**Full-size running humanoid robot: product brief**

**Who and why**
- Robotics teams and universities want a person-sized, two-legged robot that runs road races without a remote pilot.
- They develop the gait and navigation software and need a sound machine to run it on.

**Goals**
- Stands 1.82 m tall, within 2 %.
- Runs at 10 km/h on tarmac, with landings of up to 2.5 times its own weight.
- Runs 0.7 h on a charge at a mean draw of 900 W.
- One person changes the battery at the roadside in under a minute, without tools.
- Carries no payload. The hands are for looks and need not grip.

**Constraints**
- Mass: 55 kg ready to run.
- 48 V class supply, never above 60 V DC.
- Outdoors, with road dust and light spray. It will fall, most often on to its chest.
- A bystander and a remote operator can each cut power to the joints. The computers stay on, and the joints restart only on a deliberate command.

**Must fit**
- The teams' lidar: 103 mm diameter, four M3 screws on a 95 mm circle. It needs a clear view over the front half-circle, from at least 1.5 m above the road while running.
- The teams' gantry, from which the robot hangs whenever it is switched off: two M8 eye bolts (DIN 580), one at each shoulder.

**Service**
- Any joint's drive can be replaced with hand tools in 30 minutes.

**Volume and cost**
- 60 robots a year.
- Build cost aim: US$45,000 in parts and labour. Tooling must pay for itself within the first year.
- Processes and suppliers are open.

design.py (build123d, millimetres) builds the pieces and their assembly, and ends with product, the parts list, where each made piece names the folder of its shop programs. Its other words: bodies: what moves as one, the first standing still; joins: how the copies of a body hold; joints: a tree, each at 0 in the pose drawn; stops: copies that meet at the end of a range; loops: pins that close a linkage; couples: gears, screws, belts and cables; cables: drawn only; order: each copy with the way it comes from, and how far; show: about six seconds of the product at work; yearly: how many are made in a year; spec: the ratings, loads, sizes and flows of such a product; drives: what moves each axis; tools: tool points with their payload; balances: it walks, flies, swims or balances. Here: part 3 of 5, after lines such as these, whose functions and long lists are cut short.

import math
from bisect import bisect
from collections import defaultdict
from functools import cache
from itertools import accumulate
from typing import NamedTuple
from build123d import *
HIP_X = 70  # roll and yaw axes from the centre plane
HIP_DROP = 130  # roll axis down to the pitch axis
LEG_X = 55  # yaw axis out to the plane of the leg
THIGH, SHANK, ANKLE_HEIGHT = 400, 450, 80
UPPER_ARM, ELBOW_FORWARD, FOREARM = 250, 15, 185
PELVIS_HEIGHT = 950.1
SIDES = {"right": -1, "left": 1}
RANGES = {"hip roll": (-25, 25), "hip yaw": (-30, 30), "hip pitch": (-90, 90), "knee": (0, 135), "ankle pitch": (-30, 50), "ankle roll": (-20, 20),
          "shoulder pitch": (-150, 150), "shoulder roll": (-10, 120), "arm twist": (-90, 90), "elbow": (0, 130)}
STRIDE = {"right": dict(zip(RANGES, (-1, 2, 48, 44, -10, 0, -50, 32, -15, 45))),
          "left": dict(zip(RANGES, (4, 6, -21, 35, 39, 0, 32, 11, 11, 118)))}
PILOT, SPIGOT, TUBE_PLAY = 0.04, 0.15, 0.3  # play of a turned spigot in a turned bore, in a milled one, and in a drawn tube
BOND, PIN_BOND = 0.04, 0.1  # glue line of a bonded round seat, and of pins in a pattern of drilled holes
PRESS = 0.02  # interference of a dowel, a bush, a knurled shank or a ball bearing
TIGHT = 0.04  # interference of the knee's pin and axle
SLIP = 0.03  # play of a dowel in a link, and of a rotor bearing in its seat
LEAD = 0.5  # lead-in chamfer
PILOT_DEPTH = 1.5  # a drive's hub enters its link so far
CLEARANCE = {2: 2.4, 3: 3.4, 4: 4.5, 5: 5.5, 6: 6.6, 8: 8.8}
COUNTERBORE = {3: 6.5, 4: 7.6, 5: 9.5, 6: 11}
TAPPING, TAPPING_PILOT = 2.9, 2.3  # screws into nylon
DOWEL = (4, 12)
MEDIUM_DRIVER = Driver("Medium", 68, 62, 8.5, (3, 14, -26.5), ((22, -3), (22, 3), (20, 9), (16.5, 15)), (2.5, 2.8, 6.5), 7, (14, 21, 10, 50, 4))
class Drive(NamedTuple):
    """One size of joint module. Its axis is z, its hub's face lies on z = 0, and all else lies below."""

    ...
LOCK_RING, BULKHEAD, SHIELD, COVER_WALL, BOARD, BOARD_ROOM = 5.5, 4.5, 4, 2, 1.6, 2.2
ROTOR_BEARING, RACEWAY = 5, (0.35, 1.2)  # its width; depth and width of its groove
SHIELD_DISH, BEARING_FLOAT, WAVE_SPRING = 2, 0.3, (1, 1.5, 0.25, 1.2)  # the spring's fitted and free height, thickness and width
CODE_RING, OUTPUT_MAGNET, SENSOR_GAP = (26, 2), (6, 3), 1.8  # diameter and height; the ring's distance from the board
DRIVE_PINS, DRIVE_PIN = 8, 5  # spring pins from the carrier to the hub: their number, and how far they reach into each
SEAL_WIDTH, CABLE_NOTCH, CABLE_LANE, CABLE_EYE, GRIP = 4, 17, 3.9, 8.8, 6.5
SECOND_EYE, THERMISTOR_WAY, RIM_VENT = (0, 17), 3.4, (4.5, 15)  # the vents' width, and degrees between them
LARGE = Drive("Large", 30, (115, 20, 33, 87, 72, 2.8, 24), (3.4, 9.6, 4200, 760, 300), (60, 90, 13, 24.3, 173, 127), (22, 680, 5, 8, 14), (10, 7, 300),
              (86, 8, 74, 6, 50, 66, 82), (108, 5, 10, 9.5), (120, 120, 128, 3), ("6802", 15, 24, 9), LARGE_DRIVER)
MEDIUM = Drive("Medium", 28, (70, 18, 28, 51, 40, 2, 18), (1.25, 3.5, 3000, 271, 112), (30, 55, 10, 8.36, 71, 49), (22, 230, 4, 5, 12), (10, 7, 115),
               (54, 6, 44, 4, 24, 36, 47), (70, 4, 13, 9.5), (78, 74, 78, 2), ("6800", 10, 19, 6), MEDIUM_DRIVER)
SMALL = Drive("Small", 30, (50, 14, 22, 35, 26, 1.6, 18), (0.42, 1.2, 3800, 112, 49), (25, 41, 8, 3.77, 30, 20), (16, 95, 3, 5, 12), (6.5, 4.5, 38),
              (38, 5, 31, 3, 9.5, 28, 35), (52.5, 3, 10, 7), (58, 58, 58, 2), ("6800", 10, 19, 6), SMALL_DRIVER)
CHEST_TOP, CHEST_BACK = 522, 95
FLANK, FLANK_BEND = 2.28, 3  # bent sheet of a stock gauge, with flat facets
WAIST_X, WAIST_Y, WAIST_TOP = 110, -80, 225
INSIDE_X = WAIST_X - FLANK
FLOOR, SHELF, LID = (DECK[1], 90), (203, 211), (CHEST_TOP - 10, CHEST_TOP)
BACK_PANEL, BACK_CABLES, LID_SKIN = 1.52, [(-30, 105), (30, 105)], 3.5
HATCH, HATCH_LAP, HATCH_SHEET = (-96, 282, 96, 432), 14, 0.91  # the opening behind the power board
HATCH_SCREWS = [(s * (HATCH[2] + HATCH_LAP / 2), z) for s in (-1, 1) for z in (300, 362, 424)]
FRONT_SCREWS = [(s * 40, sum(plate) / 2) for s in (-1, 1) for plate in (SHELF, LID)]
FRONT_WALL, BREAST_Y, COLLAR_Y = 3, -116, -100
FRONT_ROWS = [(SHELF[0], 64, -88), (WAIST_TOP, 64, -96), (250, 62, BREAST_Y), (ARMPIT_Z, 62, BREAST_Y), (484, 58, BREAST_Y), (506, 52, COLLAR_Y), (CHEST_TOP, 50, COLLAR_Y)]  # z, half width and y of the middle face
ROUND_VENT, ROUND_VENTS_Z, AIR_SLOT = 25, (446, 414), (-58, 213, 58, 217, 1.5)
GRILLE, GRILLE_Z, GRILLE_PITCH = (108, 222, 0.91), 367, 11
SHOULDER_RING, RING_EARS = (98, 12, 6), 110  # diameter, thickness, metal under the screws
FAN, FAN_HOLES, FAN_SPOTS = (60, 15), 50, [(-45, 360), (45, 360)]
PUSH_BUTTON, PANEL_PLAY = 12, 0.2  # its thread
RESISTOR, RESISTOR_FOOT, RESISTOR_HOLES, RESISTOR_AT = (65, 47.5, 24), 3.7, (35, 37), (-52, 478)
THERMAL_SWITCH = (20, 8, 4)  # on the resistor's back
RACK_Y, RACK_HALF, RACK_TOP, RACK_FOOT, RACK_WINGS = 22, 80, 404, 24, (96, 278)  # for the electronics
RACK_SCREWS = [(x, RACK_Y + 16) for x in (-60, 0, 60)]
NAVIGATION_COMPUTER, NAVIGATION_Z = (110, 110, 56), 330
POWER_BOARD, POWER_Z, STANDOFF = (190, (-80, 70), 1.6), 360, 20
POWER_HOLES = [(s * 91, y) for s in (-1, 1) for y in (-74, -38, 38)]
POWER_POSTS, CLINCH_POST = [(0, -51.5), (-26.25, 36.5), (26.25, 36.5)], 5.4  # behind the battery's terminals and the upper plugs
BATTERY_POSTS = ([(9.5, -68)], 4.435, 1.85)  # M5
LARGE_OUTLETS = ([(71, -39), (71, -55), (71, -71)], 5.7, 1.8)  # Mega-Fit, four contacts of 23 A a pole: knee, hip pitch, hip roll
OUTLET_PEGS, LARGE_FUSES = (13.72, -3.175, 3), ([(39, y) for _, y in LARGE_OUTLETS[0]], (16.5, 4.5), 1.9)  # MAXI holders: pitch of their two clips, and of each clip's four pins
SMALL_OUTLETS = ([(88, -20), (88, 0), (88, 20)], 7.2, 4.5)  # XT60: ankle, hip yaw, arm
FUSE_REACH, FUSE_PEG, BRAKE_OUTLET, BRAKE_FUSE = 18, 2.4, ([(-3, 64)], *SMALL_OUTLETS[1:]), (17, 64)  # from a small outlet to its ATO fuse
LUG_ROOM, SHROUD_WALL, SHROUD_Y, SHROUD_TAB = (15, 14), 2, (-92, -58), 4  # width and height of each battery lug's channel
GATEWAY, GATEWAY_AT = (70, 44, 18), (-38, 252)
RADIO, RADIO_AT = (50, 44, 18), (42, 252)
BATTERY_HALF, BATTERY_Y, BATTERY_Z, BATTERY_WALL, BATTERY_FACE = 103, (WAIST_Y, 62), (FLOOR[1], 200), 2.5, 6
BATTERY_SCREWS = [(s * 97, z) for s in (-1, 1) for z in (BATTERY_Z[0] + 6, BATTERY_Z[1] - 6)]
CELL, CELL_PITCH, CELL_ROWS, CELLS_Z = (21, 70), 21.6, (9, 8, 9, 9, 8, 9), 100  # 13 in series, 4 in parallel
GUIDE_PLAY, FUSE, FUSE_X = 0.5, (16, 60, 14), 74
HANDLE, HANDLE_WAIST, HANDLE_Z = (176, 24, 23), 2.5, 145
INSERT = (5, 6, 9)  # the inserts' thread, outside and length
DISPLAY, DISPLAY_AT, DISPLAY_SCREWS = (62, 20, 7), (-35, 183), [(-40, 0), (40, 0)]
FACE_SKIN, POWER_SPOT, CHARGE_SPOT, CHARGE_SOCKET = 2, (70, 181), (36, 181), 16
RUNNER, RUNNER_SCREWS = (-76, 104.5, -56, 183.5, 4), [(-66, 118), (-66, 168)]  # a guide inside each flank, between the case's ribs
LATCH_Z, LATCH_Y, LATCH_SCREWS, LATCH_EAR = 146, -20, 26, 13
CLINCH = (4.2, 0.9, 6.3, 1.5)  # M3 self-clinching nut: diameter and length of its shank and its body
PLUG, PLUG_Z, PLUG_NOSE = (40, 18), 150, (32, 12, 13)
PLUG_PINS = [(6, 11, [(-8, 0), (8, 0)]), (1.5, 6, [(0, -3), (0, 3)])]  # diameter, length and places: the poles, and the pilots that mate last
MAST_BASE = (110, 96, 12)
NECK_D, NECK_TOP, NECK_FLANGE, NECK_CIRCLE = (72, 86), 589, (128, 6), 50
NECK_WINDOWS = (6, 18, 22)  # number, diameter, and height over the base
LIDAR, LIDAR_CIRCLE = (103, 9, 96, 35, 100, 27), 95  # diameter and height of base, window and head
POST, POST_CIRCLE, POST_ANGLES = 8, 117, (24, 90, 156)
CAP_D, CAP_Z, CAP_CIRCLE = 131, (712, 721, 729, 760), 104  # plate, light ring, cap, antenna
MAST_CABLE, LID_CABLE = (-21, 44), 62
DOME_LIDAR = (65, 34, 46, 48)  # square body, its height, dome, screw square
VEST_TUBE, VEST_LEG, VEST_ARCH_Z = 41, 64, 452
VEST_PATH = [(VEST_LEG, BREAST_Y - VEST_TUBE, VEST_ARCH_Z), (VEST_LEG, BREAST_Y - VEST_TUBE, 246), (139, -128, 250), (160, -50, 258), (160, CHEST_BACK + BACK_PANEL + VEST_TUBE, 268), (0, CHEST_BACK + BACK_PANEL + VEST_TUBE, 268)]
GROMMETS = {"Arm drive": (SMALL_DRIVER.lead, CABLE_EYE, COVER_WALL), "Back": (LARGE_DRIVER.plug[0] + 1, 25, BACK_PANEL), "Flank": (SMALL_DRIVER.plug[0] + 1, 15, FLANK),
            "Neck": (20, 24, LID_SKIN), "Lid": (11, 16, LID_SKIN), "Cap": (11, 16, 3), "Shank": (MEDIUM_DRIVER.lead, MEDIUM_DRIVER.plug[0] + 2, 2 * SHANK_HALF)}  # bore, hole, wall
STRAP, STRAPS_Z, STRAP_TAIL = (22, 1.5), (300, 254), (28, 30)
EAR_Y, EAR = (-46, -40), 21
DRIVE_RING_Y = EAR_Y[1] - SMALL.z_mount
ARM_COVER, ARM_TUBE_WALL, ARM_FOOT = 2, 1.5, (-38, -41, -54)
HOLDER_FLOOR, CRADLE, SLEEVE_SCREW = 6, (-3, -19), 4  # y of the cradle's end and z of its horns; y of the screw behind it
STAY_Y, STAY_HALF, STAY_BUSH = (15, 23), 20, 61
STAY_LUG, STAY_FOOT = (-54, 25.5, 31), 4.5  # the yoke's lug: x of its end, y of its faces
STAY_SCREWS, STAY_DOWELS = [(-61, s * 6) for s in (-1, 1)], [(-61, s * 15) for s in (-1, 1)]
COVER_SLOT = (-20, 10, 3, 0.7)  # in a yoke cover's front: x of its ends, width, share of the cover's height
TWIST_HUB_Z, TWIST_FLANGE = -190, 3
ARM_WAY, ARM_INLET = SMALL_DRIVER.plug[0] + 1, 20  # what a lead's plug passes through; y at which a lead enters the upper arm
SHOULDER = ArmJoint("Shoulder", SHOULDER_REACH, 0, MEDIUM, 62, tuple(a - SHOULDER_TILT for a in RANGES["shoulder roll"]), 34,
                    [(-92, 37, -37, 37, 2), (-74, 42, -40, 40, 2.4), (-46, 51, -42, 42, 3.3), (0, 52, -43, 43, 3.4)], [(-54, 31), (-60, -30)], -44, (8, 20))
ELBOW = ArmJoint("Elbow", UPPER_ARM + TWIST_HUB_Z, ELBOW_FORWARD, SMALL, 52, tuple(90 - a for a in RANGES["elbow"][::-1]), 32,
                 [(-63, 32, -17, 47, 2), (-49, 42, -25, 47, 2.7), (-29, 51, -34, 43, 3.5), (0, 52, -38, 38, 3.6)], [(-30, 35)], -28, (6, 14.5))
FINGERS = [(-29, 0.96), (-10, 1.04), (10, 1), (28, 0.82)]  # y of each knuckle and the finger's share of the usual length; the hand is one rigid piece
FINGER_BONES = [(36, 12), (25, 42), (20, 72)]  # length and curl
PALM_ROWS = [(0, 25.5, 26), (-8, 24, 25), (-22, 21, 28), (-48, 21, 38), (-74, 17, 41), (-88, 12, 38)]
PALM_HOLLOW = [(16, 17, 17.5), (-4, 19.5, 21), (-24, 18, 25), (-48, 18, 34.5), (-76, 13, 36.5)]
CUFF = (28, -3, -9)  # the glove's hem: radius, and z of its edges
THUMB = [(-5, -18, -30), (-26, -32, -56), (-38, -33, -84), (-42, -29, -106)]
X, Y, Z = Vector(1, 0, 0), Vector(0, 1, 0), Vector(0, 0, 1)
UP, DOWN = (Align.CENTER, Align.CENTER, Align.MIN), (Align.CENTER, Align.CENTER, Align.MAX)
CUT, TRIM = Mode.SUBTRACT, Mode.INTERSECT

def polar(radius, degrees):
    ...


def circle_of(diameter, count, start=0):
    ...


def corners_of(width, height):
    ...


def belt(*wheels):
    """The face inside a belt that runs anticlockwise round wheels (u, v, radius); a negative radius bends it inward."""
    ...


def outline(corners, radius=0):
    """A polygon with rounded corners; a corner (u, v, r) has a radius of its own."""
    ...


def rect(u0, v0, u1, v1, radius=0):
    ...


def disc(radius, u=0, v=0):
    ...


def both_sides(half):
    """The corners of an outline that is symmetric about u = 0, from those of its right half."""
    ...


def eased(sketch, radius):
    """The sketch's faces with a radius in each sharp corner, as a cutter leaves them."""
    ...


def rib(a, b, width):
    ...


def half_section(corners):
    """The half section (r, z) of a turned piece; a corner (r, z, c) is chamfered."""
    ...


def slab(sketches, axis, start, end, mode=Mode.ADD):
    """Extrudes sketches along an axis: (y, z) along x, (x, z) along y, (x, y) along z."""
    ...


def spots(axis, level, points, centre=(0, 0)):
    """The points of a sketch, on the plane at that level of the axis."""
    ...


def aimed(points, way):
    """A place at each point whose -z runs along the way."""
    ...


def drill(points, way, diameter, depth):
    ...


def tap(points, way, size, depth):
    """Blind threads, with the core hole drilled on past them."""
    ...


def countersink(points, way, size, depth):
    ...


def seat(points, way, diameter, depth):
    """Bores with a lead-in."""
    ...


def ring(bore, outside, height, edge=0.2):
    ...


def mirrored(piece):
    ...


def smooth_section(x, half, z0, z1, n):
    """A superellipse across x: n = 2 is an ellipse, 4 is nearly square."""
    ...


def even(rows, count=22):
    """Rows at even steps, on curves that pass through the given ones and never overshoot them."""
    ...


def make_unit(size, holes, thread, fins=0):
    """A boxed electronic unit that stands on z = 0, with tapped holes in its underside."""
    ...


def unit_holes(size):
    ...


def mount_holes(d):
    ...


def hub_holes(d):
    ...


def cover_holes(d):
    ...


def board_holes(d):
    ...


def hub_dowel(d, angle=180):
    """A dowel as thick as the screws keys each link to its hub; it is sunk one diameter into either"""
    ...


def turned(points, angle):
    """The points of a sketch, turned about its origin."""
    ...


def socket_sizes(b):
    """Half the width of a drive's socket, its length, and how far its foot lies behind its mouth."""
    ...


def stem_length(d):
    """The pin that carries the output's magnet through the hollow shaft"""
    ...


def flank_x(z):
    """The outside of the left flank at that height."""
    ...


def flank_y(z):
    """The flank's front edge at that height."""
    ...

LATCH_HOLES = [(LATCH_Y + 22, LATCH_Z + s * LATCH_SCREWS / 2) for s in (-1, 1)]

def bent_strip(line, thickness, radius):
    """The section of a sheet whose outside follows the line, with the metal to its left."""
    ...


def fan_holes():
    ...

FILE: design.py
def make_hatch():
    """Carries the fans, and opens on every terminal, plug and fuse of the power board"""
    (left, low, right, high), inside = HATCH, CHEST_BACK + BACK_PANEL
    slots = [rect(x + 7 * k - 2.2, z - h, x + 7 * k + 2.2, z + h, 2) for x, z in FAN_SPOTS for k, h in zip(range(-3, 4), (16, 22, 26, 27, 26, 22, 16))]
    with BuildPart() as hatch:
        slab(rect(left - HATCH_LAP, low - 3, right + HATCH_LAP, high + 3, 6) - slots, "y", inside, inside + HATCH_SHEET)
        for points, size in ((fan_holes(), 4), (HATCH_SCREWS, 3)):
            drill(spots("y", inside, points), Y, CLEARANCE[size], HATCH_SHEET)
    return hatch.part


def front_section(z, half, y, wall):
    corner = (flank_x(z) - wall, flank_y(z) + wall)
    return Pos(0, 0, z) * Face(Wire.make_polygon([(*p, 0) for p in both_sides([(half - 0.3 * wall, y + wall), (corner[0] - 2.5 + 0.1 * wall, flank_y(z) - 7.5 + 0.6 * wall), corner])]))


def facet(z, share):
    """A point on the left facet of the front cover: share 0 at its inner edge, 1 at its outer one."""
    k = min(bisect([row[0] for row in FRONT_ROWS], z), len(FRONT_ROWS) - 1)
    (z0, x0, y0), (z1, x1, y1) = FRONT_ROWS[k - 1:k + 1]
    inner = Vector(x0, y0, z0) + Vector(x1 - x0, y1 - y0, z1 - z0) * ((z - z0) / (z1 - z0))
    return inner + (Vector(flank_x(z) - 2.5, flank_y(z) - 7.5, z) - inner) * share


def facet_holes(side, places):
    """Points on a facet, and the way into it."""
    return [Vector(side * p.X, p.Y, p.Z) for p in (facet(*place) for place in places)], Vector(-side * 0.6, 0.8, 0)


def make_front_cover():
    """The breast with its window, and two facets with round vents over a field of small ones."""
    with BuildPart() as cover:
        loft([front_section(*row, 0) for row in FRONT_ROWS], ruled=True)
        loft([front_section(*row, FRONT_WALL) for row in FRONT_ROWS], ruled=True, mode=CUT)
        slab([disc(4, *p) for p in FRONT_SCREWS if p[1] < SHELF[1]], "y", WAIST_Y, FRONT_ROWS[1][2] + 5)
        slab(rect(6 - GRILLE[0] / 2, GRILLE_Z - GRILLE[1] / 2 + 6, GRILLE[0] / 2 - 6, GRILLE_Z + GRILLE[1] / 2 - 6, 10), "y", BREAST_Y, BREAST_Y + FRONT_WALL, CUT)
        drill(spots("y", COLLAR_Y, FRONT_SCREWS), Y, CLEARANCE[3], 25)
        slab(rect(*AIR_SLOT), "y", BREAST_Y, WAIST_Y, CUT)
        large = [(z, 0.5) for z in ROUND_VENTS_Z]
        small = [(z, share) for z in range(280, 392, 10) for share in ((0.25, 0.45, 0.65) if z % 20 else (0.15, 0.35, 0.55, 0.75))]
        for side in (-1, 1):
            for places, diameter in ((large, ROUND_VENT), (small, 4.5)):
                points, way = facet_holes(side, places)
                drill([p - way * 6 for p in points], way, diameter, 15)
    return cover.part.rotate(Axis.Z, 45, transform=True)  # cornerwise, as it stands in the printer


def make_vent_mesh():
    with BuildPart() as mesh:
        slab(disc((ROUND_VENT - PIN_BOND) / 2), "z", 0, 1)
        drill(spots("z", 0, [(0, 0)] + [p for k in (1, 2, 3) for p in circle_of(6.5 * k, 6 * k)]), Z, 2.2, 1)
    return mesh.part


def grille_holes():
    rows = int((GRILLE[1] - 24) / GRILLE_PITCH / 0.866 / 2)
    return [(GRILLE_PITCH * (k + 0.5 * (row % 2)), row * GRILLE_PITCH * 0.866) for row in range(-rows, rows + 1) for k in range(-4, 5 - row % 2)]


def make_grille():
    with BuildPart() as grille:
        slab(rect(-GRILLE[0] / 2, -GRILLE[1] / 2, GRILLE[0] / 2, GRILLE[1] / 2, 6), "z", 0, GRILLE[2])
        drill(spots("z", 0, grille_holes()), Z, 6, GRILLE[2])
    return grille.part


def make_shoulder_ring():
    """Clamps the flank against the pitch drive, and spreads the load by four ears; it lies on the flank at z = 0."""
    outside, thick, web = SHOULDER_RING
    ears = [wheel for a in range(45, 360, 90) for wheel in ((*polar(RING_EARS / 2 + 3.5, a - 14), -6.5), (*polar(RING_EARS / 2, a), 7), (*polar(RING_EARS / 2 + 3.5, a + 14), -6.5), (0, 0, outside / 2))]
    with BuildPart() as shoulder:
        slab(belt(*ears), "z", 0, thick)
        drill([(0, 0, thick)], -Z, outside - 10, thick - web)
        seat([(0, 0, 0)], Z, MEDIUM.nose, web)
        drill(spots("z", web, mount_holes(MEDIUM)), -Z, CLEARANCE[4], web)
        drill(spots("z", 0, circle_of(RING_EARS, 4, 45)), Z, 4, thick)
    return shoulder.part


def rack_holes():
    """For the navigation computer, the power board's posts, the gateway and the radio."""
    return [(u + x, v + z) for points, (x, z) in ((unit_holes(NAVIGATION_COMPUTER), (0, NAVIGATION_Z)), (POWER_HOLES, (0, POWER_Z)), (unit_holes(GATEWAY), GATEWAY_AT), (unit_holes(RADIO), RADIO_AT)) for u, v in points]


RACK_LINE = [(RACK_Y, RACK_TOP), (RACK_Y, SHELF[1]), (RACK_Y + RACK_FOOT, SHELF[1])]


def make_rack():
    wing, low = RACK_WINGS
    with BuildPart() as rack:
        slab(bent_strip(RACK_LINE, FLANK, FLANK_BEND), "x", -wing, wing)
        slab(outline(both_sides([(RACK_HALF, SHELF[0]), (RACK_HALF, low - wing + RACK_HALF, 5), (wing, low, 5), (wing, RACK_TOP, 3)])), "y", RACK_Y, RACK_Y + RACK_FOOT, TRIM)
        slab([rect(-34, 320, 34, 380, 10)] + [rect(s * 56, low, s * 80, RACK_TOP - 14, 8) for s in (-1, 1)], "y", RACK_Y, RACK_Y + FLANK, CUT)
        drill(spots("y", RACK_Y, rack_holes()), Y, CLEARANCE[3], FLANK)
        drill(spots("y", RACK_Y, POWER_POSTS, (0, POWER_Z)), Y, CLINCH_POST - PRESS, FLANK)
        drill(spots("z", SHELF[1], RACK_SCREWS), Z, CLEARANCE[4], FLANK)
    return rack.part


def fuse_spots():
    return [(x - FUSE_REACH, y) for x, y in SMALL_OUTLETS[0]]


def make_power_board():
    paired, (peg_x, peg_y, peg), (fuses, (clips, pins), pin) = lambda places: [(s * x, y) for x, y in places for s in (-1, 1)], OUTLET_PEGS, LARGE_FUSES
    holders = [(x + s * clips / 2, y) for x, y in fuses for s in (-1, 1)], pins, pin
    with BuildPart() as board:
        slab(rect(-POWER_BOARD[0] / 2, POWER_BOARD[1][0], POWER_BOARD[0] / 2, POWER_BOARD[1][1]), "z", 0, POWER_BOARD[2])
        drill(spots("z", 0, POWER_HOLES + POWER_POSTS), Z, 3.2, POWER_BOARD[2])
        drill(spots("z", 0, [*paired(fuse_spots()), BRAKE_FUSE]), Z, FUSE_PEG, POWER_BOARD[2])
        drill(spots("z", 0, [(x + s * peg_x, y + peg_y) for x, y in paired(LARGE_OUTLETS[0]) for s in (-1, 1)]), Z, peg, POWER_BOARD[2])
        for (places, pitch, hole), counts in ((BATTERY_POSTS, (3, 3)), (LARGE_OUTLETS, (4, 2)), (holders, (2, 2)), (SMALL_OUTLETS, (1, 2)), (BRAKE_OUTLET, (2, 1))):
            with Locations(places if places is BRAKE_OUTLET[0] else paired(places)), GridLocations(pitch, pitch, *counts):
                Hole(hole / 2)
    return board.part


def make_terminal_shroud():
    """Stands on the power board at z = 0. Each battery lug lies in a roofed channel of its own, which keeps it from turning; two lips hook over the board's edge"""
    ((x, y),), (wide, high), (mouth, back), edge = BATTERY_POSTS[0], LUG_ROOM, SHROUD_Y, POWER_BOARD[1][0]
    half = x + wide / 2 + SHROUD_WALL
    with BuildPart() as shroud:
        slab(rect(-half, mouth, half, back, 1), "z", 0, high + SHROUD_WALL)
        slab([rect(s * half, edge - 0.3, s * (half - SHROUD_WALL), edge - 6) for s in (-1, 1)], "z", -2, 0)
        slab(rib(POWER_POSTS[0], (0, back), 7), "z", 0, SHROUD_TAB)
        slab([rect(s * x - wide / 2, mouth, s * x + wide / 2, back - SHROUD_WALL) for s in (-1, 1)], "z", 0, high, CUT)
        drill([(s * x, y, high) for s in (-1, 1)], Z, COUNTERBORE[5], SHROUD_WALL)
        drill(spots("z", 0, POWER_POSTS[:1]), Z, CLEARANCE[3], SHROUD_TAB)
    return shroud.part


def make_fan():
    side, thick = FAN
    with BuildPart() as fan:
        slab(rect(-side / 2, -side / 2, side / 2, side / 2, 4) - disc(side / 2 - 1.5), "z", 0, thick)
        slab([disc(13), rect(-side / 2, -1.5, side / 2, 1.5), rect(-1.5, -side / 2, 1.5, side / 2)], "z", 0, 2)
        slab(disc(13), "z", 0, thick - 1)
        with Locations((0, 0, thick / 2 + 1)), PolarLocations(19, 7):
            Box(17, 14, 0.9, rotation=(40, 0, 0))
        drill(spots("z", 0, corners_of(FAN_HOLES, FAN_HOLES)), Z, 4, thick)
    return fan.part


def make_stop_button():
    """Collar on the panel at z = 0, mushroom head above, thread and contacts below"""
    with BuildPart() as button:
        revolve(half_section([(0, 27), (15, 27, 5), (15, 15), (6, 13), (6, 5), (10, 5), (10, 0), (8, 0), (8, -9.5), (7, -9.5), (7, -28), (0, -28)]), Axis.Z)
    return button.part


def make_push_button():
    """Its flush head lies on the panel at z = 0."""
    r = PUSH_BUTTON / 2
    with BuildPart() as button:
        revolve(half_section([(0, 1.3), (r - 1.5, 1.3), (r - 1.5, 1.5), (r + 1, 1.5, 0.5), (r + 1, 0), (r, 0), (r, -12), (r - 1, -12), (r - 1, -18), (0, -18)]), Axis.Z)
    return button.part


def make_brake_resistor():
    """Stands on z = 0, and sheds its heat into the back panel"""
    long, wide, high = RESISTOR
    with BuildPart() as resistor:
        slab(outline(both_sides([(wide / 2, 0), (wide / 2, RESISTOR_FOOT), (12.5, RESISTOR_FOOT), (12.5, high, 4)])), "x", -long / 2, long / 2)
        with Locations((0, 0, high)):
            Box(*THERMAL_SWITCH, align=UP)
        drill(spots("z", 0, corners_of(*RESISTOR_HOLES)), Z, CLEARANCE[4], RESISTOR_FOOT)
    return resistor.part

# ================================================================ battery
def make_battery_case():
    (front, back), (low, high), wall = BATTERY_Y, BATTERY_Z, BATTERY_WALL
    with BuildPart() as case:
        slab(rect(-BATTERY_HALF, low, BATTERY_HALF, high, 3), "y", front, back)
        slab(rect(wall - BATTERY_HALF, low + wall, BATTERY_HALF - wall, high - wall, 1), "y", front, back - wall, CUT)
        slab([rect(x - 4, z - 4, x + 4, z + 3.6, 1) for x, z in BATTERY_SCREWS], "y", front, front + 14)
        slab([rect(x - 1.5, low + 1, x + 1.5, CELLS_Z) for x in (-75, -25, 25, 75)], "y", front + 4, back - 1)  # rails under the cells
        for s in (-1, 1):  # ribs guide it between the flanks and under the shelf, until the plug finds its socket
            for z in (low + 10, high - 16):
                slab(outline([(s * (BATTERY_HALF - 1), front + 4), (s * (INSIDE_X - GUIDE_PLAY), front + 4), (s * (INSIDE_X - GUIDE_PLAY), back - 20), (s * (BATTERY_HALF - 1), back)]), "z", z, z + 4)
            slab(outline([(front + 4, high - 1), (front + 4, SHELF[0] - GUIDE_PLAY), (back - 20, SHELF[0] - GUIDE_PLAY), (back, high - 1)]), "x", s * (BATTERY_HALF - 8), s * (BATTERY_HALF - 4))
        slab(rect(-PLUG[0] / 2 + 4, PLUG_Z - 5, PLUG[0] / 2 - 4, PLUG_Z + 5), "y", back - wall, back, CUT)
        drill(spots("y", front, BATTERY_SCREWS), Y, TAPPING_PILOT, 12)
    return case.part


def make_battery_guide():
    """Lies on the flank's inside at x = 0."""
    thick = INSIDE_X - BATTERY_HALF - GUIDE_PLAY
    with BuildPart() as guide:
        slab(rect(*RUNNER), "x", 0, thick)
        drill(spots("x", 0, RUNNER_SCREWS), X, TAPPING_PILOT, thick)
    return guide.part


def make_battery_face():
    """A metal plate that keeps the pack in its bay, with an ear on each side for the latches; solid under the handle's feet."""
    (low, high), front = BATTERY_Z, BATTERY_Y[0] - BATTERY_FACE
    half, ear = BATTERY_HALF + 1, WAIST_X + 10
    x, z = DISPLAY_AT
    with BuildPart() as face:
        slab(outline(both_sides([(half, low + 0.5, 3), (half, LATCH_Z - LATCH_EAR / 2, 3.5), (ear, LATCH_Z - LATCH_EAR / 2, 2), (ear, LATCH_Z + LATCH_EAR / 2, 2), (half, LATCH_Z + LATCH_EAR / 2, 3.5), (half, high, 3)])), "y", front, BATTERY_Y[0])
        slab(eased(rect(-92, low + 4, 92, high - 4, 8) - [rect(s * 67, HANDLE_Z - 12, s * 99, HANDLE_Z + 12, 6) for s in (-1, 1)], 4), "y", front + FACE_SKIN, BATTERY_Y[0], CUT)
        slab(rect(x - DISPLAY[0] / 2, z - DISPLAY[1] / 2, x + DISPLAY[0] / 2, z + DISPLAY[1] / 2, 3.5), "y", front, front + FACE_SKIN, CUT)
        drill(spots("y", front, DISPLAY_SCREWS, DISPLAY_AT), Y, CLEARANCE[3], FACE_SKIN)
        for spot, size in ((POWER_SPOT, PUSH_BUTTON), (CHARGE_SPOT, CHARGE_SOCKET)):
            drill(spots("y", front, [spot]), Y, size + 2 * PANEL_PLAY, FACE_SKIN)
        drill(spots("y", front, BATTERY_SCREWS), Y, CLEARANCE[3], BATTERY_FACE)
        drill(spots("y", front, handle_holes()), Y, CLEARANCE[5], BATTERY_FACE)
    return face.part


def handle_holes():
    return [(s * (HANDLE[0] / 2 - 9), HANDLE_Z) for s in (-1, 1)]


def make_handle():
    """Stands on z = 0."""
    long, high, wide = HANDLE
    with BuildPart() as handle:
        slab(outline(both_sides([(long / 2 - 18, high - 7, 6), (long / 2 - 18, 0), (long / 2, 0), (long / 2, high, 12)])), "y", -wide / 2, wide / 2)
        slab([outline(both_sides([(long / 2 - 44, s * (wide / 2 - HANDLE_WAIST), 10), (long / 2 - 24, s * (wide / 2 + HANDLE_WAIST))])) for s in (-1, 1)], "z", 0, high, CUT)
        drill([(x, 0, 0) for x, _ in handle_holes()], Z, INSERT[1], INSERT[2] + 2)
    return handle.part


def make_insert():
    bore, outside, length = INSERT
    with BuildPart() as insert:
        slab(disc(outside / 2) - disc(bore / 2), "z", 0, -length)
    return insert.part


def make_display():
    """Its body stands on z = 0, behind the battery's face, and its glass looks down through the window."""
    wide, high, deep = DISPLAY
    with BuildPart() as display:
        slab(rect(DISPLAY_SCREWS[0][0] - 4, -high / 2, DISPLAY_SCREWS[1][0] + 4, high / 2, 2), "z", 0, deep)
        slab(rect(0.3 - wide / 2, 0.3 - high / 2, wide / 2 - 0.3, high / 2 - 0.3, 3.5), "z", 0, -FACE_SKIN)
        drill(spots("z", 0, DISPLAY_SCREWS), Z, 3, deep)
    return display.part


def make_charge_socket():
    """With its cap on; its flange lies on the panel at z = 0."""
    r = CHARGE_SOCKET / 2
    with BuildPart() as socket:
        revolve(half_section([(0, 6), (r + 0.5, 6, 1), (r + 0.5, 2), (r + 1.5, 2), (r + 1.5, 0), (r, 0), (r, -8), (r - 2, -8), (r - 2, -12), (0, -12)]), Axis.Z)
    return socket.part


def make_cells():
    """Staggered rows of cells between two holders; stands on z = 0"""
    pitch, half = CELL_PITCH * 0.88, CELL_PITCH * max(CELL_ROWS) / 2 + 1
    centres = [((k - (count - 1) / 2) * CELL_PITCH, (row - 2.5) * pitch) for row, count in enumerate(CELL_ROWS) for k in range(count)]
    centres = [(x, y + math.copysign(1.4, y)) for x, y in centres]
    with BuildPart() as pack:
        slab([disc(CELL[0] / 2, *c) for c in centres], "z", 2, 2 + CELL[1])
        for z in (0, 2 + CELL[1]):
            slab(rect(-half, -61, half, 61, 8), "z", z, z + 2)
    return pack.part


def make_box(size):
    with BuildPart() as box:
        Box(*size, align=UP)
    return box.part


def battery_nose(play=0):
    """Two cut corners key it."""
    x, y = (size / 2 + play for size in PLUG_NOSE[:2])
    return outline(both_sides([(x, -y), (x, y - 3), (x - 3, y)]))


def make_plug():
    """The robot's half of the blind-mate pair, dead while the battery is out; its pins stand in a shroud"""
    high = CHEST_BACK - BATTERY_Y[1] - 3.5
    floor = high - PLUG_NOSE[2]
    with BuildPart() as plug:
        add(make_unit((*PLUG, high), unit_holes(PLUG), 3))
        slab(battery_nose(0.3), "z", floor, high, CUT)
        for diameter, length, places in PLUG_PINS:
            slab([disc(diameter / 2, *p) for p in places], "z", floor, floor + length)
    return plug.part


def make_socket():
    """The battery's half, with its live contacts sunk in a nose, out of a finger's reach; its flange lies on z = 0"""
    top = 3 + PLUG_NOSE[2]
    with BuildPart() as socket:
        slab(rect(-PLUG[0] / 2, -PLUG[1] / 2, PLUG[0] / 2, PLUG[1] / 2, 3), "z", 0, 3)
        slab(rect(4.1 - PLUG[0] / 2, -4.9, PLUG[0] / 2 - 4.1, 4.9), "z", 0, -BATTERY_WALL - 2)
        slab(battery_nose(), "z", 3, top)
        chamfer(socket.edges().group_by(Axis.Z)[-1], 1.5)
        for diameter, length, places in PLUG_PINS:
            drill(spots("z", top, places), -Z, diameter + 0.05, length + 1)
    return socket.part


def make_latch_nut():
    shank, deep, body, high = CLINCH
    with BuildPart() as nut:
        revolve(half_section([(1.5, -deep), (shank / 2, -deep), (shank / 2, 0), (body / 2, 0), (body / 2, high), (1.5, high)]), Axis.Z)
    return nut.part


def make_latch():
    """A draw latch, shut; its base lies on z = 0 and its bail reaches along +x."""
    reach = LATCH_Y - BATTERY_Y[0] + BATTERY_FACE
    with BuildPart() as latch:
        slab([rect(-30, -8, 16, 8, 2), rect(-27, -LATCH_SCREWS / 2 - 4, -17, LATCH_SCREWS / 2 + 4, 3)], "z", 0, 1.5)
        slab(outline([(16, 1.5), (16, 10, 4), (-10, 10, 10), (-52, 6), (-52, 4), (-14, 1.5)]), "y", -8, 8)
        slab(rect(-2, -11, reach + 3, 11, 4) - rect(1, -8, reach, 8, 1), "z", 4, 7)
        drill(spots("z", 0, [(LATCH_Y - y, z - LATCH_Z) for y, z in LATCH_HOLES]), Z, CLEARANCE[3], 1.5)
    return latch.part


# ================================================================ mast
def post_spots():
    return [polar(POST_CIRCLE / 2, a) for a in POST_ANGLES]


def make_mast_base():
    with BuildPart() as base:
        slab(rect(-MAST_BASE[0] / 2, -MAST_BASE[1] / 2, MAST_BASE[0] / 2, MAST_BASE[1] / 2, 12), "z", CHEST_TOP, CHEST_TOP + MAST_BASE[2])
        slab(rect(3 - MAST_BASE[0] / 2, 3 - MAST_BASE[1] / 2, MAST_BASE[0] / 2 - 3, MAST_BASE[1] / 2 - 3, 9) - disc(NECK_CIRCLE / 2 + 6), "z", CHEST_TOP, CHEST_TOP + MAST_BASE[2] - 2, CUT)
        drill(spots("z", CHEST_TOP, circle_of(NECK_CIRCLE, 4, 45)), Z, CLEARANCE[5], MAST_BASE[2])
        drill([(0, 0, CHEST_TOP)], Z, 34, MAST_BASE[2])
    return base.part


def make_neck():
    """A cup whose flange carries the lidar and the posts."""
    foot, under, (low, high) = CHEST_TOP + MAST_BASE[2], NECK_TOP - NECK_FLANGE[1], (d / 2 for d in NECK_D)
    with BuildPart() as neck:
        revolve(half_section([(17, foot), (low, foot), (high, under - 12), (high, under), (NECK_FLANGE[0] / 2, under), (NECK_FLANGE[0] / 2, NECK_TOP, 1), (high - 2, NECK_TOP),
                              (high - 2, under - 12), (low - 1, foot + 8), (17, foot + 8)]), Axis.Z)
        drill(spots("z", foot, circle_of(NECK_CIRCLE, 4, 45)), Z, 5, 8)
        drill(spots("z", under, circle_of(LIDAR_CIRCLE, 4, 45)), Z, CLEARANCE[3], NECK_FLANGE[1])
        drill(spots("z", under, post_spots()), Z, CLEARANCE[4], NECK_FLANGE[1])
        for u, v in circle_of(2, NECK_WINDOWS[0], 30):
            drill([(0, 0, foot + NECK_WINDOWS[2])], (u, v, 0), NECK_WINDOWS[1], high)
    return neck.part


def make_lidar():
    """Base and head on their core; the window goes round it."""
    base, low, _, window, head, high = LIDAR
    with BuildPart() as lidar:
        revolve(half_section([(0, 0), (base / 2, 0), (base / 2, low, 1), (40, low), (40, low + window), (head / 2, low + window, 1), (head / 2, low + window + high, 3), (0, low + window + high)]), Axis.Z)
        drill(spots("z", 0, circle_of(LIDAR_CIRCLE, 4, 45)), Z, 3, 7)
    return lidar.part


def make_lidar_window():
    return ring(LIDAR[2] - 4, LIDAR[2], LIDAR[3])


def make_post():
    with BuildPart() as post:
        slab(disc(POST / 2), "z", NECK_TOP, CAP_Z[0])
        tap([(0, 0, NECK_TOP)], Z, 4, 10)
        tap([(0, 0, CAP_Z[0])], -Z, 4, 10)
    return post.part


def make_cap_plate():
    low, high = CAP_Z[:2]
    with BuildPart() as plate:
        revolve(half_section([(DOME_LIDAR[2] / 2 + 1, low), (CAP_D / 2 - 1, low, 1.5), (CAP_D / 2 - 1, high), (CAP_D / 2 - 3, high), (CAP_D / 2 - 3, low + 3), (DOME_LIDAR[2] / 2 + 1, low + 3)]), Axis.Z)
        drill(spots("z", low, post_spots()), Z, CLEARANCE[4], 3)
        drill(spots("z", low, circle_of(CAP_CIRCLE, 4, 45) + corners_of(DOME_LIDAR[3], DOME_LIDAR[3])), Z, CLEARANCE[3], 3)
        drill([(*MAST_CABLE, low)], Z, *GROMMETS["Cap"][1:])
    return plate.part


def make_light_ring():
    with BuildPart() as light:
        revolve(half_section([(CAP_D / 2 - 3, CAP_Z[1]), (CAP_D / 2, CAP_Z[1], 0.8), (CAP_D / 2, CAP_Z[2], 0.8), (CAP_D / 2 - 3, CAP_Z[2])]), Axis.Z)
    return light.part


def make_cap():
    """Ribbed outside; four posts draw it down on the light ring."""
    plate, _, low, high = CAP_Z
    with BuildPart() as cap:
        revolve(half_section([(CAP_D / 2 - 4, low), (CAP_D / 2, low), (CAP_D / 2, high, 2), (8, high), (8, high - 3), (CAP_D / 2 - 4, high - 3)]), Axis.Z)
        with Locations((0, 0, low + 6)), PolarLocations(CAP_D / 2, 36):
            Box(3, 4, high - low, align=UP, mode=CUT)
        slab([disc(4, *p) for p in circle_of(CAP_CIRCLE, 4, 45)], "z", plate + 3, high - 2)
        drill(spots("z", plate + 3, circle_of(CAP_CIRCLE, 4, 45)), Z, TAPPING_PILOT, 12)
    return cap.part


def make_dome_lidar():
    """Hangs dome down; its shoulder lies on z = 0."""
    side, high, dome, holes = DOME_LIDAR
    with BuildPart() as lidar:
        slab(rect(-side / 2, -side / 2, side / 2, side / 2, 6), "z", 0, high)
        slab(disc(dome / 2), "z", 0, -4)
        with Locations((0, 0, -3)):
            Sphere(dome / 2 - 1)
        drill(spots("z", 0, corners_of(holes, holes)), Z, 3, 7)
    return lidar.part


def make_antenna():
    with BuildPart() as antenna:
        revolve(half_section([(0, 0), (58, 0), (58, 2.5), (48, 6), (0, 8)]), Axis.Z)
    return antenna.part


# ================================================================ bumper
VEST_ARCH = Plane((0, VEST_PATH[0][1], VEST_ARCH_Z), x_dir=X, z_dir=-Y)


@cache
def make_vest():
    """One air tube: an arch over the breast, two legs, and a hoop round the waist."""
    with BuildPart() as vest:
        with BuildLine() as path:
            ThreePointArc(*[VEST_ARCH.from_local_coords(polar(VEST_LEG, a)) for a in (90, 45, 0)])
            FilletPolyline(*VEST_PATH, radius=VEST_TUBE + 6)
        with BuildSketch(Plane(VEST_ARCH.from_local_coords((0, VEST_LEG)), z_dir=X)):
            Circle(VEST_TUBE)
        sweep(path=path.line)
        mirror(about=Plane.YZ)
    return vest.part


def make_strap(z):
    """Webbing across the front of both legs; its tail hangs beside the buckle."""
    wide, thick = STRAP
    x = VEST_LEG + (26 if z < VEST_PATH[1][2] + wide else 0)
    y = VEST_PATH[0][1]
    with BuildPart() as strap:
        slab(belt((-x, y, VEST_TUBE + thick), (x, y, VEST_TUBE + thick)) - belt((-x, y, VEST_TUBE), (x, y, VEST_TUBE)), "z", z - wide / 2, z + wide / 2)
        slab(rect(-200, y - 14, 200, 0), "z", z - wide, z + wide, CUT)
        slab(rect(STRAP_TAIL[0], z - STRAP_TAIL[1], STRAP_TAIL[0] + wide, z + wide / 2, 2), "y", y - VEST_TUBE - thick, y - VEST_TUBE - 2 * thick)
    return strap.part


def make_buckle():
    """A side-release buckle, shut; it lies on the strap at z = 0."""
    with BuildPart() as buckle:
        slab(rect(-26, -15, 26, 15, 4), "z", 0, 8)
        slab([rect(s * 18, -11, s * 22, 11) for s in (-1, 1)] + [disc(7, 0, s * 18) for s in (-1, 1)], "z", 0, 8, CUT)
    return buckle.part


def make_bib():
    """The race bib, draped over the vest's arch."""
    with BuildPart() as bib:
        start = VEST_ARCH.rotated((0, -36, 0))
        cloth = (disc(VEST_TUBE + 0.8, VEST_LEG) - disc(VEST_TUBE, VEST_LEG)) & outline([(VEST_LEG, 0), (VEST_LEG + 90, -55), (VEST_LEG + 90, 90), (VEST_LEG - 4, 90)])
        revolve(Plane(VEST_ARCH.origin, x_dir=start.x_dir, z_dir=start.x_dir.cross(-Y)) * cloth, Axis(VEST_ARCH.origin, -Y), 108)
    return bib.part


# ================================================================ arms
def yoke_base(j):
    """x of the faces of a yoke's base, and the base's radius."""
    return -j.reach - PILOT_DEPTH, -j.reach + (7 if j.root is MEDIUM else 6), j.root.hub[0] / 2 + 2


def yoke_screws(j):
    return [(j.knee + 2, z) for z in (-8, 8)] if j is SHOULDER else [(j.knee + 3, 0)]


def make_yoke(j):
    """From the hub before it, round the barrel, to the hub of its own drive"""
    back, front, base = yoke_base(j)
    outer, inner = EAR_Y[0], EAR_Y[1] + PILOT_DEPTH
    with BuildPart() as yoke:
        slab(outline([(back, base), (back, -base, 4), (j.knee - 3, outer, 8), (EAR, outer), (EAR, inner), (j.knee - 4, inner, 5), (front, 1 - base, 4), (front, base)]), "z", -50, 50)
        slab(belt((0, j.offset, base), (outer - 1, EAR, 0), (outer - 1, -EAR, 0)), "x", back, EAR, TRIM)
        slab(belt((0, 0, EAR), (back - 1, j.offset + base + 1, 0), (back - 1, j.offset - base - 1, 0)), "y", outer, base, TRIM)
        if j is SHOULDER:
            tip, under, top = STAY_LUG
            slab(outline([(8, -27), (top, -STAY_HALF), (top, STAY_HALF), (8, 27)]), "x", back, front)
            slab(rect(under, -STAY_HALF, top, STAY_HALF), "x", front, tip)
            drill(spots("y", top, STAY_SCREWS), -Y, 4, top - under)
            drill(spots("y", top, STAY_DOWELS), -Y, DOWEL[0] - PRESS, top - under)
        seat([(back, 0, j.offset)], X, j.root.hub[0], PILOT_DEPTH)
        countersink(spots("x", front, hub_holes(j.root), (0, j.offset)), -X, j.root.hub[3], front - back)
        drill(spots("x", front, hub_dowel(j.root, 0), (0, j.offset)), -X, j.root.hub[3] + SLIP, front - back)
        seat([(0, inner, 0)], -Y, SMALL.hub[0], PILOT_DEPTH)
        countersink(spots("y", outer, hub_holes(SMALL)), Y, 3, inner - outer)
        drill(spots("y", outer, hub_dowel(SMALL)), Y, SMALL.hub[3] + SLIP, inner - outer)
        drill([(0, outer, 0)], Y, 16, inner - outer)
        drill(spots("y", outer, yoke_screws(j)), Y, 3, inner - outer)
    return yoke.part


def make_shoulder_stay():
    """A ring round the roll drive, cranked out to the yoke's lug; the drive's lead passes between its legs"""
    (near, far), (tip, _, lug), radius = STAY_Y, STAY_LUG, SHOULDER.barrel
    end, top, bend = 2 * STAY_SCREWS[0][0] - tip, lug + STAY_FOOT, 8
    waist = [(-math.sqrt((radius + bend) ** 2 - (STAY_HALF + bend) ** 2) - 0.01, s * (STAY_HALF + bend), -bend) for s in (1, -1)]
    with BuildPart() as stay:
        slab(belt((0, 0, radius), waist[0], (end + 4, STAY_HALF - 4, 4), (end + 4, 4 - STAY_HALF, 4), waist[1]), "y", near, top)
        slab(outline([(end, top), (end, lug), (tip + 1, lug), (tip + 1, near), (radius, near), (radius, far), (tip + 8, far), (tip + 8, top)]), "z", -radius, radius, TRIM)
        slab(rect(tip + 3, -9, -radius - 1, 9, 5), "y", near, top, CUT)
        seat([(0, far, 0)], -Y, STAY_BUSH - TIGHT, far - near)
        countersink(spots("y", top, STAY_SCREWS), -Y, 4, STAY_FOOT)
        drill(spots("y", top, STAY_DOWELS), -Y, DOWEL[0] + SLIP, STAY_FOOT)
    return stay.part


def make_stay_bush():
    return ring(SMALL.shell[0] + 2 * SLIP, STAY_BUSH, STAY_Y[1] - STAY_Y[0], 0.4)


def tube_screws(radius, z):
    """Places round an arm tube, with -z toward its axis."""
    return [Plane((*polar(radius, a), z), z_dir=(*polar(1, a), 0)) for a in (45, 135, 225, 315)]


def make_drive_holder(j):
    """A ring on the drive's nose, a stem that runs on as a cradle under the drive, and a spigot for the tube"""
    (top, flange, end), radius, (thick, stem), ring_y = ARM_FOOT, j.tube / 2, j.holder, DRIVE_RING_Y
    spigot = radius - ARM_TUBE_WALL - TUBE_PLAY / 2
    with BuildPart() as holder:
        shape = belt((0, 0, j.barrel - ARM_COVER), (-stem, top + 5, -5), (-stem - 0.5, top, 0), (-stem - 0.5, top - 1, 0), (stem + 0.5, top - 1, 0), (stem + 0.5, top, 0), (stem, top + 5, -5))
        slab(shape, "y", ring_y - thick, ring_y)
        slab((shape - disc(SMALL.shell[0] / 2 + 0.2)) & rect(-radius, top - 1, radius, CRADLE[1] if j is SHOULDER else top + 11), "y", ring_y, CRADLE[0])
        slab(disc(radius), "z", top, flange)
        slab(disc(spigot), "z", flange, end)
        drill([(0, 0, end)], Z, 2 * spigot - 10, top - HOLDER_FLOOR - end)
        seat([(0, ring_y, 0)], -Y, SMALL.nose, thick)
        drill(spots("y", ring_y, turned(mount_holes(SMALL), 90)), -Y, CLEARANCE[3], thick)
        drill([(0, SLEEVE_SCREW, top)], -Z, CLEARANCE[3], HOLDER_FLOOR)
        if j is SHOULDER:
            slab(rib((0, ARM_INLET), (0, radius + ARM_WAY), ARM_WAY), "z", top, end, CUT)  # the twist drive's lead is laid in before the tube goes on
        for at in tube_screws(spigot, (flange + end) / 2):
            drill([at.origin], -at.z_dir, 3, 6)
    return holder.part


def make_barrel_cover(j):
    """A sleeve round the drive with a saddle for the tube; it slides on along the axis."""
    half, top = j.tube / 2, ARM_FOOT[0]
    with BuildPart() as cover:
        slab(disc(j.barrel), "y", -half - 0.2, half + 0.2)
        slab(disc(half), "z", -8, top)
        slab(disc(SMALL.shell[0] / 2 + 0.6), "y", -half - 1, half + 1, CUT)
        slab([disc(j.barrel - ARM_COVER + 0.4), rect(-j.holder[1] - 1, top - 1, j.holder[1] + 1, 0)], "y", -half - 1, CRADLE[0] + 0.3, CUT)
        if j is SHOULDER:
            slab(rect(-40, top - 1, 40, 40), "y", STAY_Y[0] - 0.5, half + 1, CUT)
        drill([(0, SLEEVE_SCREW, top)], Z, TAPPING_PILOT, 9)
        slab(rect(-4.5, half - ARM_TUBE_WALL - 15, 4.5, half + 1), "z", top, -20, CUT)  # for the cable
    return cover.part


def yoke_skin(j, wall):
    """The outside of a yoke's cover, or with a wall the room in it."""
    rows = [(x, half - w, z0 + w, z1 - w, n) for (x, half, z0, z1, n), w in zip(j.rows, (1.2 * wall, 1.15 * wall, wall, wall))]
    _, half, _, radius, n = rows[-1]
    rows += [(radius * math.sqrt(1 - f * f), half * (1 - 0.5 * (1 - f) ** 2), -radius * f, radius * f, n) for f in (0.97, 0.9, 0.8, 0.65, 0.5, 0.3, 0.12)]
    return Solid.make_loft([smooth_section(*row) for row in even(rows)])


@cache
def yoke_shell(j_name):
    """Both halves in one: the skin, hollow, with the slot in which the tube swings."""
    j = SHOULDER if j_name == SHOULDER.name else ELBOW
    play, ends = j.tube / 2 + 1, [polar(120, a + spare - 90) for a, spare in zip(j.swing, (-3, 1))]
    with BuildPart() as shell:
        add(yoke_skin(j, 0))
        add(yoke_skin(j, ARM_COVER), mode=CUT)
        slab(outline([(0, 0), ends[0], polar(240, sum(j.swing) / 2 - 90), ends[1]]), "y", -play + 0.05, play - 0.05, CUT)
        for u, v in ends:
            drill([(0, 0, 0)], (u, 0, v), 2 * play, 120)
    return shell.part


def lid_hole(j, along):
    """A point on the line of the hole by which the cable enters a yoke's lid."""
    return Vector(j.rows[1][0] + (6 if j is ELBOW else 2), 14 if j is ELBOW else 4, j.offset) + Vector(0, 0.5, 1 if j is ELBOW else -1).normalized() * along


def make_yoke_cover(j, side):
    """The half on the yoke's arm (side -1) is screwed to it; the other half is screwed to the first."""
    skin, depth = yoke_skin(j, ARM_COVER / 2), j.rows[-1][1]
    pads = [Solid.make_cylinder(5.5, depth, Plane((x, 0, z), z_dir=side * Y)) for x, z in j.posts]
    if side < 0:
        pads += [Solid.make_cylinder(4.5, 8, Plane((x, EAR_Y[0], z), z_dir=-Y)) for x, z in yoke_screws(j)]
    with BuildPart() as cover:
        add(yoke_shell(j.name))
        slab(rect(-150, -100, 100, 100), "y", 0.1 * side, -side * 100, CUT)
        add([pad & skin for pad in pads])
        if side < 0:
            slab(rib(*[(x, COVER_SLOT[3] * j.rows[-1][3]) for x in COVER_SLOT[:2]], COVER_SLOT[2]), "y", -j.tube / 2 - 3, -depth, CUT)
            drill(spots("y", 0, j.posts), -Y, TAPPING_PILOT, 10)
            drill(spots("y", EAR_Y[0], yoke_screws(j)), -Y, CLEARANCE[3], 10)
            drill(spots("y", EAR_Y[0] - 2, yoke_screws(j)), -Y, COUNTERBORE[3], 10)
        else:
            drill(spots("y", 0, j.posts), Y, CLEARANCE[3], depth)
            drill(spots("y", 4, j.posts), Y, COUNTERBORE[3], depth)
            drill([lid_hole(j, 0)], lid_hole(j, 1) - lid_hole(j, 0), ARM_WAY, 60)
    return cover.part


def arm_tube_ends(j):
    """z of a tube's ends and of its two rings of screws."""
    end = TWIST_HUB_Z + 5 + TWIST_FLANGE if j is SHOULDER else -FOREARM
    return ARM_FOOT[1], end, (ARM_FOOT[1] + ARM_FOOT[2]) / 2, end + 8


UPPER_TUBE_CABLE = -97


def make_arm_tube(j):
    top, end, *rings = arm_tube_ends(j)
    with BuildPart() as tube:
        slab(disc(j.tube / 2) - disc(j.tube / 2 - ARM_TUBE_WALL), "z", top, end)
        for at in [p for z in rings for p in tube_screws(j.tube / 2, z)]:
            drill([at.origin], -at.z_dir, CLEARANCE[3], 3)
        if j is SHOULDER:
            drill([(0, j.tube / 2, UPPER_TUBE_CABLE)], -Y, ARM_WAY, 4)
    return tube.part


def make_twist_mount():
    """Plugs the upper arm's tube and carries the twist drive"""
    _, end, _, screws = arm_tube_ends(SHOULDER)
    top, radius = TWIST_HUB_Z - SMALL.z_mount, SHOULDER.tube / 2
    spigot = radius - ARM_TUBE_WALL - TUBE_PLAY / 2
    with BuildPart() as mount:
        revolve(half_section([(SMALL.nose / 2, top, LEAD), (spigot, top, LEAD), (spigot, end), (radius, end), (radius, end - TWIST_FLANGE), (SMALL.nose / 2, end - TWIST_FLANGE)]), Axis.Z)
        drill(spots("z", top, mount_holes(SMALL)), -Z, CLEARANCE[3], 30)
        for at in tube_screws(spigot, screws):
            drill([at.origin], -at.z_dir, 3, 10)
    return mount.part


def finger(joints, radius):
    for k, (a, b) in enumerate(zip(joints, joints[1:])):
        add(Solid.make_cone(radius - 0.6 * k, radius - 0.6 * k - 0.7, (b - a).length, Plane(a, z_dir=b - a)))
        add(Pos(b) * Solid.make_sphere(radius - 0.6 * k - 0.2))


@cache
def make_left_hand():
    """A gloved dummy hand; the wrist lies on z = 0 and the palm faces -x."""
    spigot = ELBOW.tube / 2 - ARM_TUBE_WALL - 0.2
    with BuildPart() as hand:
        loft([Face(Wire(Edge.make_ellipse(wide, thick, Plane((0, 0, z), x_dir=Y)))) for z, thick, wide in PALM_ROWS])
        for y, share in FINGERS:
            joints = [Vector(0, y * 0.9, -66), Vector(0, y, -84 - 20 * (share - 1))]
            for length, curl in FINGER_BONES:
                joints.append(joints[-1] - Z.rotate(Axis.Y, curl) * (length * share * 0.9))
            finger(joints, 9.6)
        finger([Vector(p) for p in THUMB], 12)
        slab(disc(spigot), "z", 0, 15)
        revolve(half_section([(0, CUFF[1]), (CUFF[0], CUFF[1], 1.5), (CUFF[0], CUFF[2], 1.5), (0, CUFF[2])]), Axis.Z)
        loft([Face(Wire(Edge.make_ellipse(wide, thick, Plane((0, 0, z), x_dir=Y)))) for z, thick, wide in PALM_HOLLOW], mode=CUT)
        for at in tube_screws(spigot, 8):
            drill([at.origin], -at.z_dir, TAPPING_PILOT, 9)
    return hand.part


def make_right_hand():
    return mirrored(make_left_hand())


# ================================================================ assembly
PLACES, BODIES = defaultdict(list), defaultdict(list, trunk=[])
JOINS, JOINTS, STOPS, LOOPS, COUPLES, MOTORS, CABLES = [], [], [], [], [], [], []
FASTENERS = {"Screw": "ISO4762 M", "Button screw": "ISO7380 M", "Sunk screw": "ISO10642 M", "Tapping screw": "TAPPING "}
SCREWS, MODULES = {}, {}
TRUNK, FLIP = Pos(0, 0, PELVIS_HEIGHT), Rot(180, 0, 0)


def frame(parent, origin, z_dir, x_dir):
    return parent * Plane(origin, x_dir=x_dir, z_dir=z_dir).location


def point(parent, *at):
    return [round(v, 3) for v in (parent * Pos(*at)).position]


def heading(parent, way):
    return [round(v, 6) for v in (parent * Pos(Vector(way))).position - parent.position]


def copy(piece, body, place, *joins):
    """Places one more copy of a piece; joins are pairs of another copy and the kind of join."""
    PLACES[piece].append(place)
    name = f"{piece}-{len(PLACES[piece])}"
    BODIES[body].append(name)
    JOINS.extend([name, other, kind] for other, kind in zip(joins[::2], joins[1::2]))
    return name


def copies(piece, shape):
    return [place * shape for place in PLACES[piece]]


class Module(NamedTuple):
    """A drive in its place, with the copy of its socket and the frame of that socket's mouth."""

    body: str
    at: Location
    size: Drive
    socket: str
    mouth: Location


class Job:
    """The steps that build one sub-assembly. A way is the side from which something comes, but for screws the direction in which they are driven, in the frame given with it."""

    def __init__(self, name):
        self.name, self.steps = name, []

    def put(self, names, parent, way, travel=120):
        self.steps.append({"put": list(names), "from": heading(parent, way), "travel": travel} if self.steps else {"put": list(names)})
        return names

    def fit(self, piece, body, place, way=Z, *joins, travel=120):
        return self.put([copy(piece, body, place, *joins)], place, way, travel)[0]

    def bearing(self, piece, bodies, place, way, seat=None, shaft=None, seated="press"):
        rings = [copy(f"{piece} {part} ring", body, place, *([held, kind] if held else [])) for part, body, held, kind in zip(("outer", "inner"), bodies, (seat, shaft), (seated, "press"))]
        return self.put(rings, place, way)

    def screw(self, kind, size, length, body, parent, points, way):
        piece = f"{kind} {'M' * (size != TAPPING)}{size}x{length}"
        SCREWS[piece] = (kind, size, length)
        return self.put([copy(piece, body, parent * place) for place in aimed(points, way)], parent, -Vector(way), length + 10)

    def plug(self, joint):
        m = MODULES[joint]
        self.fit(f"{m.size.board.name} drive plug", m.body, m.mouth, Z, m.socket, "press", travel=m.size.board.plug[2] + 3)

    def add(self, job, parent, *moves):
        """Brings in a sub-assembly; its moves lead from its place outward."""
        self.steps += [{"group": job.name, "steps": job.steps}, {"put": ["@" + job.name], **({"path": [heading(parent, m) for m in moves]} if moves else {})}]


def hinge(name, on, moves, parent, axis, limits=None):
    JOINTS.append({"name": name, "type": "hinge", "on": on, "moves": moves, "at": point(parent, 0, 0, 0), "axis": heading(parent, axis), **({"range": limits} if limits else {})})


def axis(side, name, on, moves, parent, way, motor, lever=1, motors=1, **more):
    """A driven axis; lever is its arm against that of the motors' cranks. Motors that work it together add their torques, at the speed of one."""
    (d, stator, rotor), share = motor, motors * lever
    hinge(f"{side} {name}", on, moves, parent, way, [a - STRIDE[side][name] for a in RANGES[name]])
    MOTORS.append({"joint": f"{side} {name}", "by": [stator, rotor], "rated": round(d.rated * share), "peak": round(d.peak * share), "speed": round(d.speed / lever), "brake": False, **more})


def socket_place(d, at, mouth):
    half, length, foot = socket_sizes(d.board)
    if mouth is None:
        return frame(at, (0, 0, d.z_end - length), -Z, X)
    way = Vector(*polar(1, mouth))
    if d is LARGE:
        return frame(at, Vector(d.shell[2] / 2 + half + 0.2, 0, d.z_notch) + way * foot, way, X)
    return frame(at, Z * (d.z_end - half) + way * foot, way, -Z)

def build_drive(d, joint, fixed, output, at, out, sense, mouth, housing_name=None):
    """One module. The housing lies at the frame at, the hub at out; sense is 1 if the joint turns the hub about +z.
    Its socket opens toward the angle mouth, or with None along the axis."""
    job, rotor, size, spin = Job(f"{joint} drive"), f"{joint} rotor", d.name, Job(f"{joint} spindle")
    ball, socket_at = f"Bearing {d.shaft[0]}", socket_place(d, at, mouth)
    housing = job.fit(housing_name or f"{size} housing", fixed, at)
    stator = job.fit(f"{size} stator", fixed, at, -Z, housing, "glue")
    shaft = spin.fit(f"{size} rotor shaft", rotor, at)
    magnets = spin.fit(f"{size} rotor", rotor, at, -Z, shaft, "glue")
    spin.bearing(ball, (fixed, rotor), at * Pos(0, 0, d.z_front_bearing - ROTOR_BEARING), Z, housing, shaft, "glue")
    spin.bearing(ball, (fixed, rotor), at * Pos(0, 0, d.z_rear_bearing), -Z, None, shaft)
    job.add(spin, at, -120 * Z)
    job.fit(f"Wave spring {d.shaft[2]}", fixed, at * Pos(0, 0, d.z_shield + SHIELD_DISH), -Z)
    shield = job.fit(f"{size} end shield", fixed, at, -Z)
    gears = job.put([copy(f"{size} ring gear", fixed, at, housing, "glue"), copy(f"{size} planet carrier", output, out), copy(f"{size} sun gear", rotor, at, shaft, "press")], at, Z)
    job.bearing(f"{size} output bearing", (fixed, output), at * Pos(0, 0, d.z_gears), Z)
    lock = job.fit(f"{size} lock ring", fixed, at)
    job.fit(f"{size} seal", fixed, at * Pos(0, 0, d.z_nose - SEAL_WIDTH), Z, lock, "press")
    flange = Job(f"{joint} hub")
    hub = flange.fit(f"{size} hub", output, out)
    flange.put([copy(f"Drive pin {d.gears[2]}", output, out * Pos(0, 0, d.z_joint) * place, hub, "press", gears[1], "press") for place in PolarLocations(d.pin_circle / 2, DRIVE_PINS)], out, -Z, 20)
    flange.fit(f"Hub dowel {d.hub[3]}", output, out * Pos(*hub_dowel(d)[0], -d.hub[3]), Z, hub, "press", travel=20)
    job.add(flange, out, 120 * Z)
    job.screw("Screw", d.gears[3], d.gears[4], output, out, [(0, 0, d.z_gears + d.gears[4])], -Z)
    tip = out * Pos(0, 0, d.z_planets - stem_length(d))
    stem = job.fit(f"{size} encoder stem", output, tip, -Z, gears[1], "press")
    job.fit("Output magnet", output, tip, -Z, stem, "glue")
    job.fit(f"Rotor magnet {d.shaft[1]}", rotor, at * Pos(0, 0, d.z_board + SENSOR_GAP), -Z, shaft, "glue")
    job.fit(f"{d.board.name} driver board", fixed, at * Pos(0, 0, d.z_board) * FLIP)
    job.screw("Screw", d.shell[3], 5, fixed, at, spots("z", d.z_board - BOARD, board_holes(d)), Z)
    if d is LARGE:
        socket = job.fit("Large drive socket", fixed, socket_at, X, shield, "glue", travel=30)
    if d is MEDIUM:
        job.fit("Medium cable grip", fixed, at * Pos(d.motor[0] / 2 - 0.8, 0, d.z_board), -Z, shield, "glue", travel=30)
    if d.board is MEDIUM_DRIVER:
        lid = Job(f"{joint} cover")
        lid.fit(f"{size} drive cover", fixed, at)
        socket = lid.fit("Medium drive socket", fixed, socket_at, X, travel=30)
        lid.fit("Socket nut", fixed, at * Pos(0, 0, d.z_end + COVER_WALL), travel=30)
        job.add(lid, at, -120 * Z)
    else:
        cover = job.fit(f"{size} drive cover", fixed, at, -Z)
    if mouth is None:
        socket = job.fit("Twist drive socket", fixed, socket_at, Z, cover, "glue", travel=30)
        job.fit("Arm drive grommet", fixed, at * Pos(*SECOND_EYE, d.z_end), -Z, travel=10)
    elif d is SMALL:
        socket = job.fit(f"{d.board.name} drive socket", fixed, socket_at, X, cover, "glue", travel=30)
    job.screw("Screw", d.cover_screw, 14 if d is SMALL else 16, fixed, at, spots("z", d.z_end, cover_holes(d)), Z)
    hinge(rotor, fixed, rotor, at, Z)
    MODULES[joint] = Module(fixed, at, d, socket, socket_at)
    COUPLES.append({"follows": rotor, "drive": joint, "ratio": sense * d.ratio, "between": [gears[2], gears[1]], "unit": True})
    return job, (d, stator, magnets)


def mount_screws(job, d, body, at, grip, length):
    job.screw("Screw", d.mount[1], length, body, at, spots("z", d.z_mount + grip, mount_holes(d)), -Z)


def hub_screws(job, d, body, out, kind, grip, length):
    job.screw(kind, d.hub[3], length, body, out, spots("z", grip, hub_holes(d)), -Z)


def leg_frames(side):
    s, a = SIDES[side], STRIDE[side]
    roll = TRUNK * Pos(s * HIP_X, 0, 0) * Rot(0, -s * a["hip roll"], 0)
    yaw = roll * Rot(0, 0, s * a["hip yaw"])
    thigh = yaw * Pos(s * LEG_X, 0, -HIP_DROP) * Rot(-a["hip pitch"], 0, 0)
    shank = thigh * Pos(0, 0, -THIGH) * Rot(a["knee"], 0, 0)
    return roll, yaw, thigh, shank, shank * Pos(0, 0, -SHANK) * Rot(a["ankle pitch"], 0, 0)
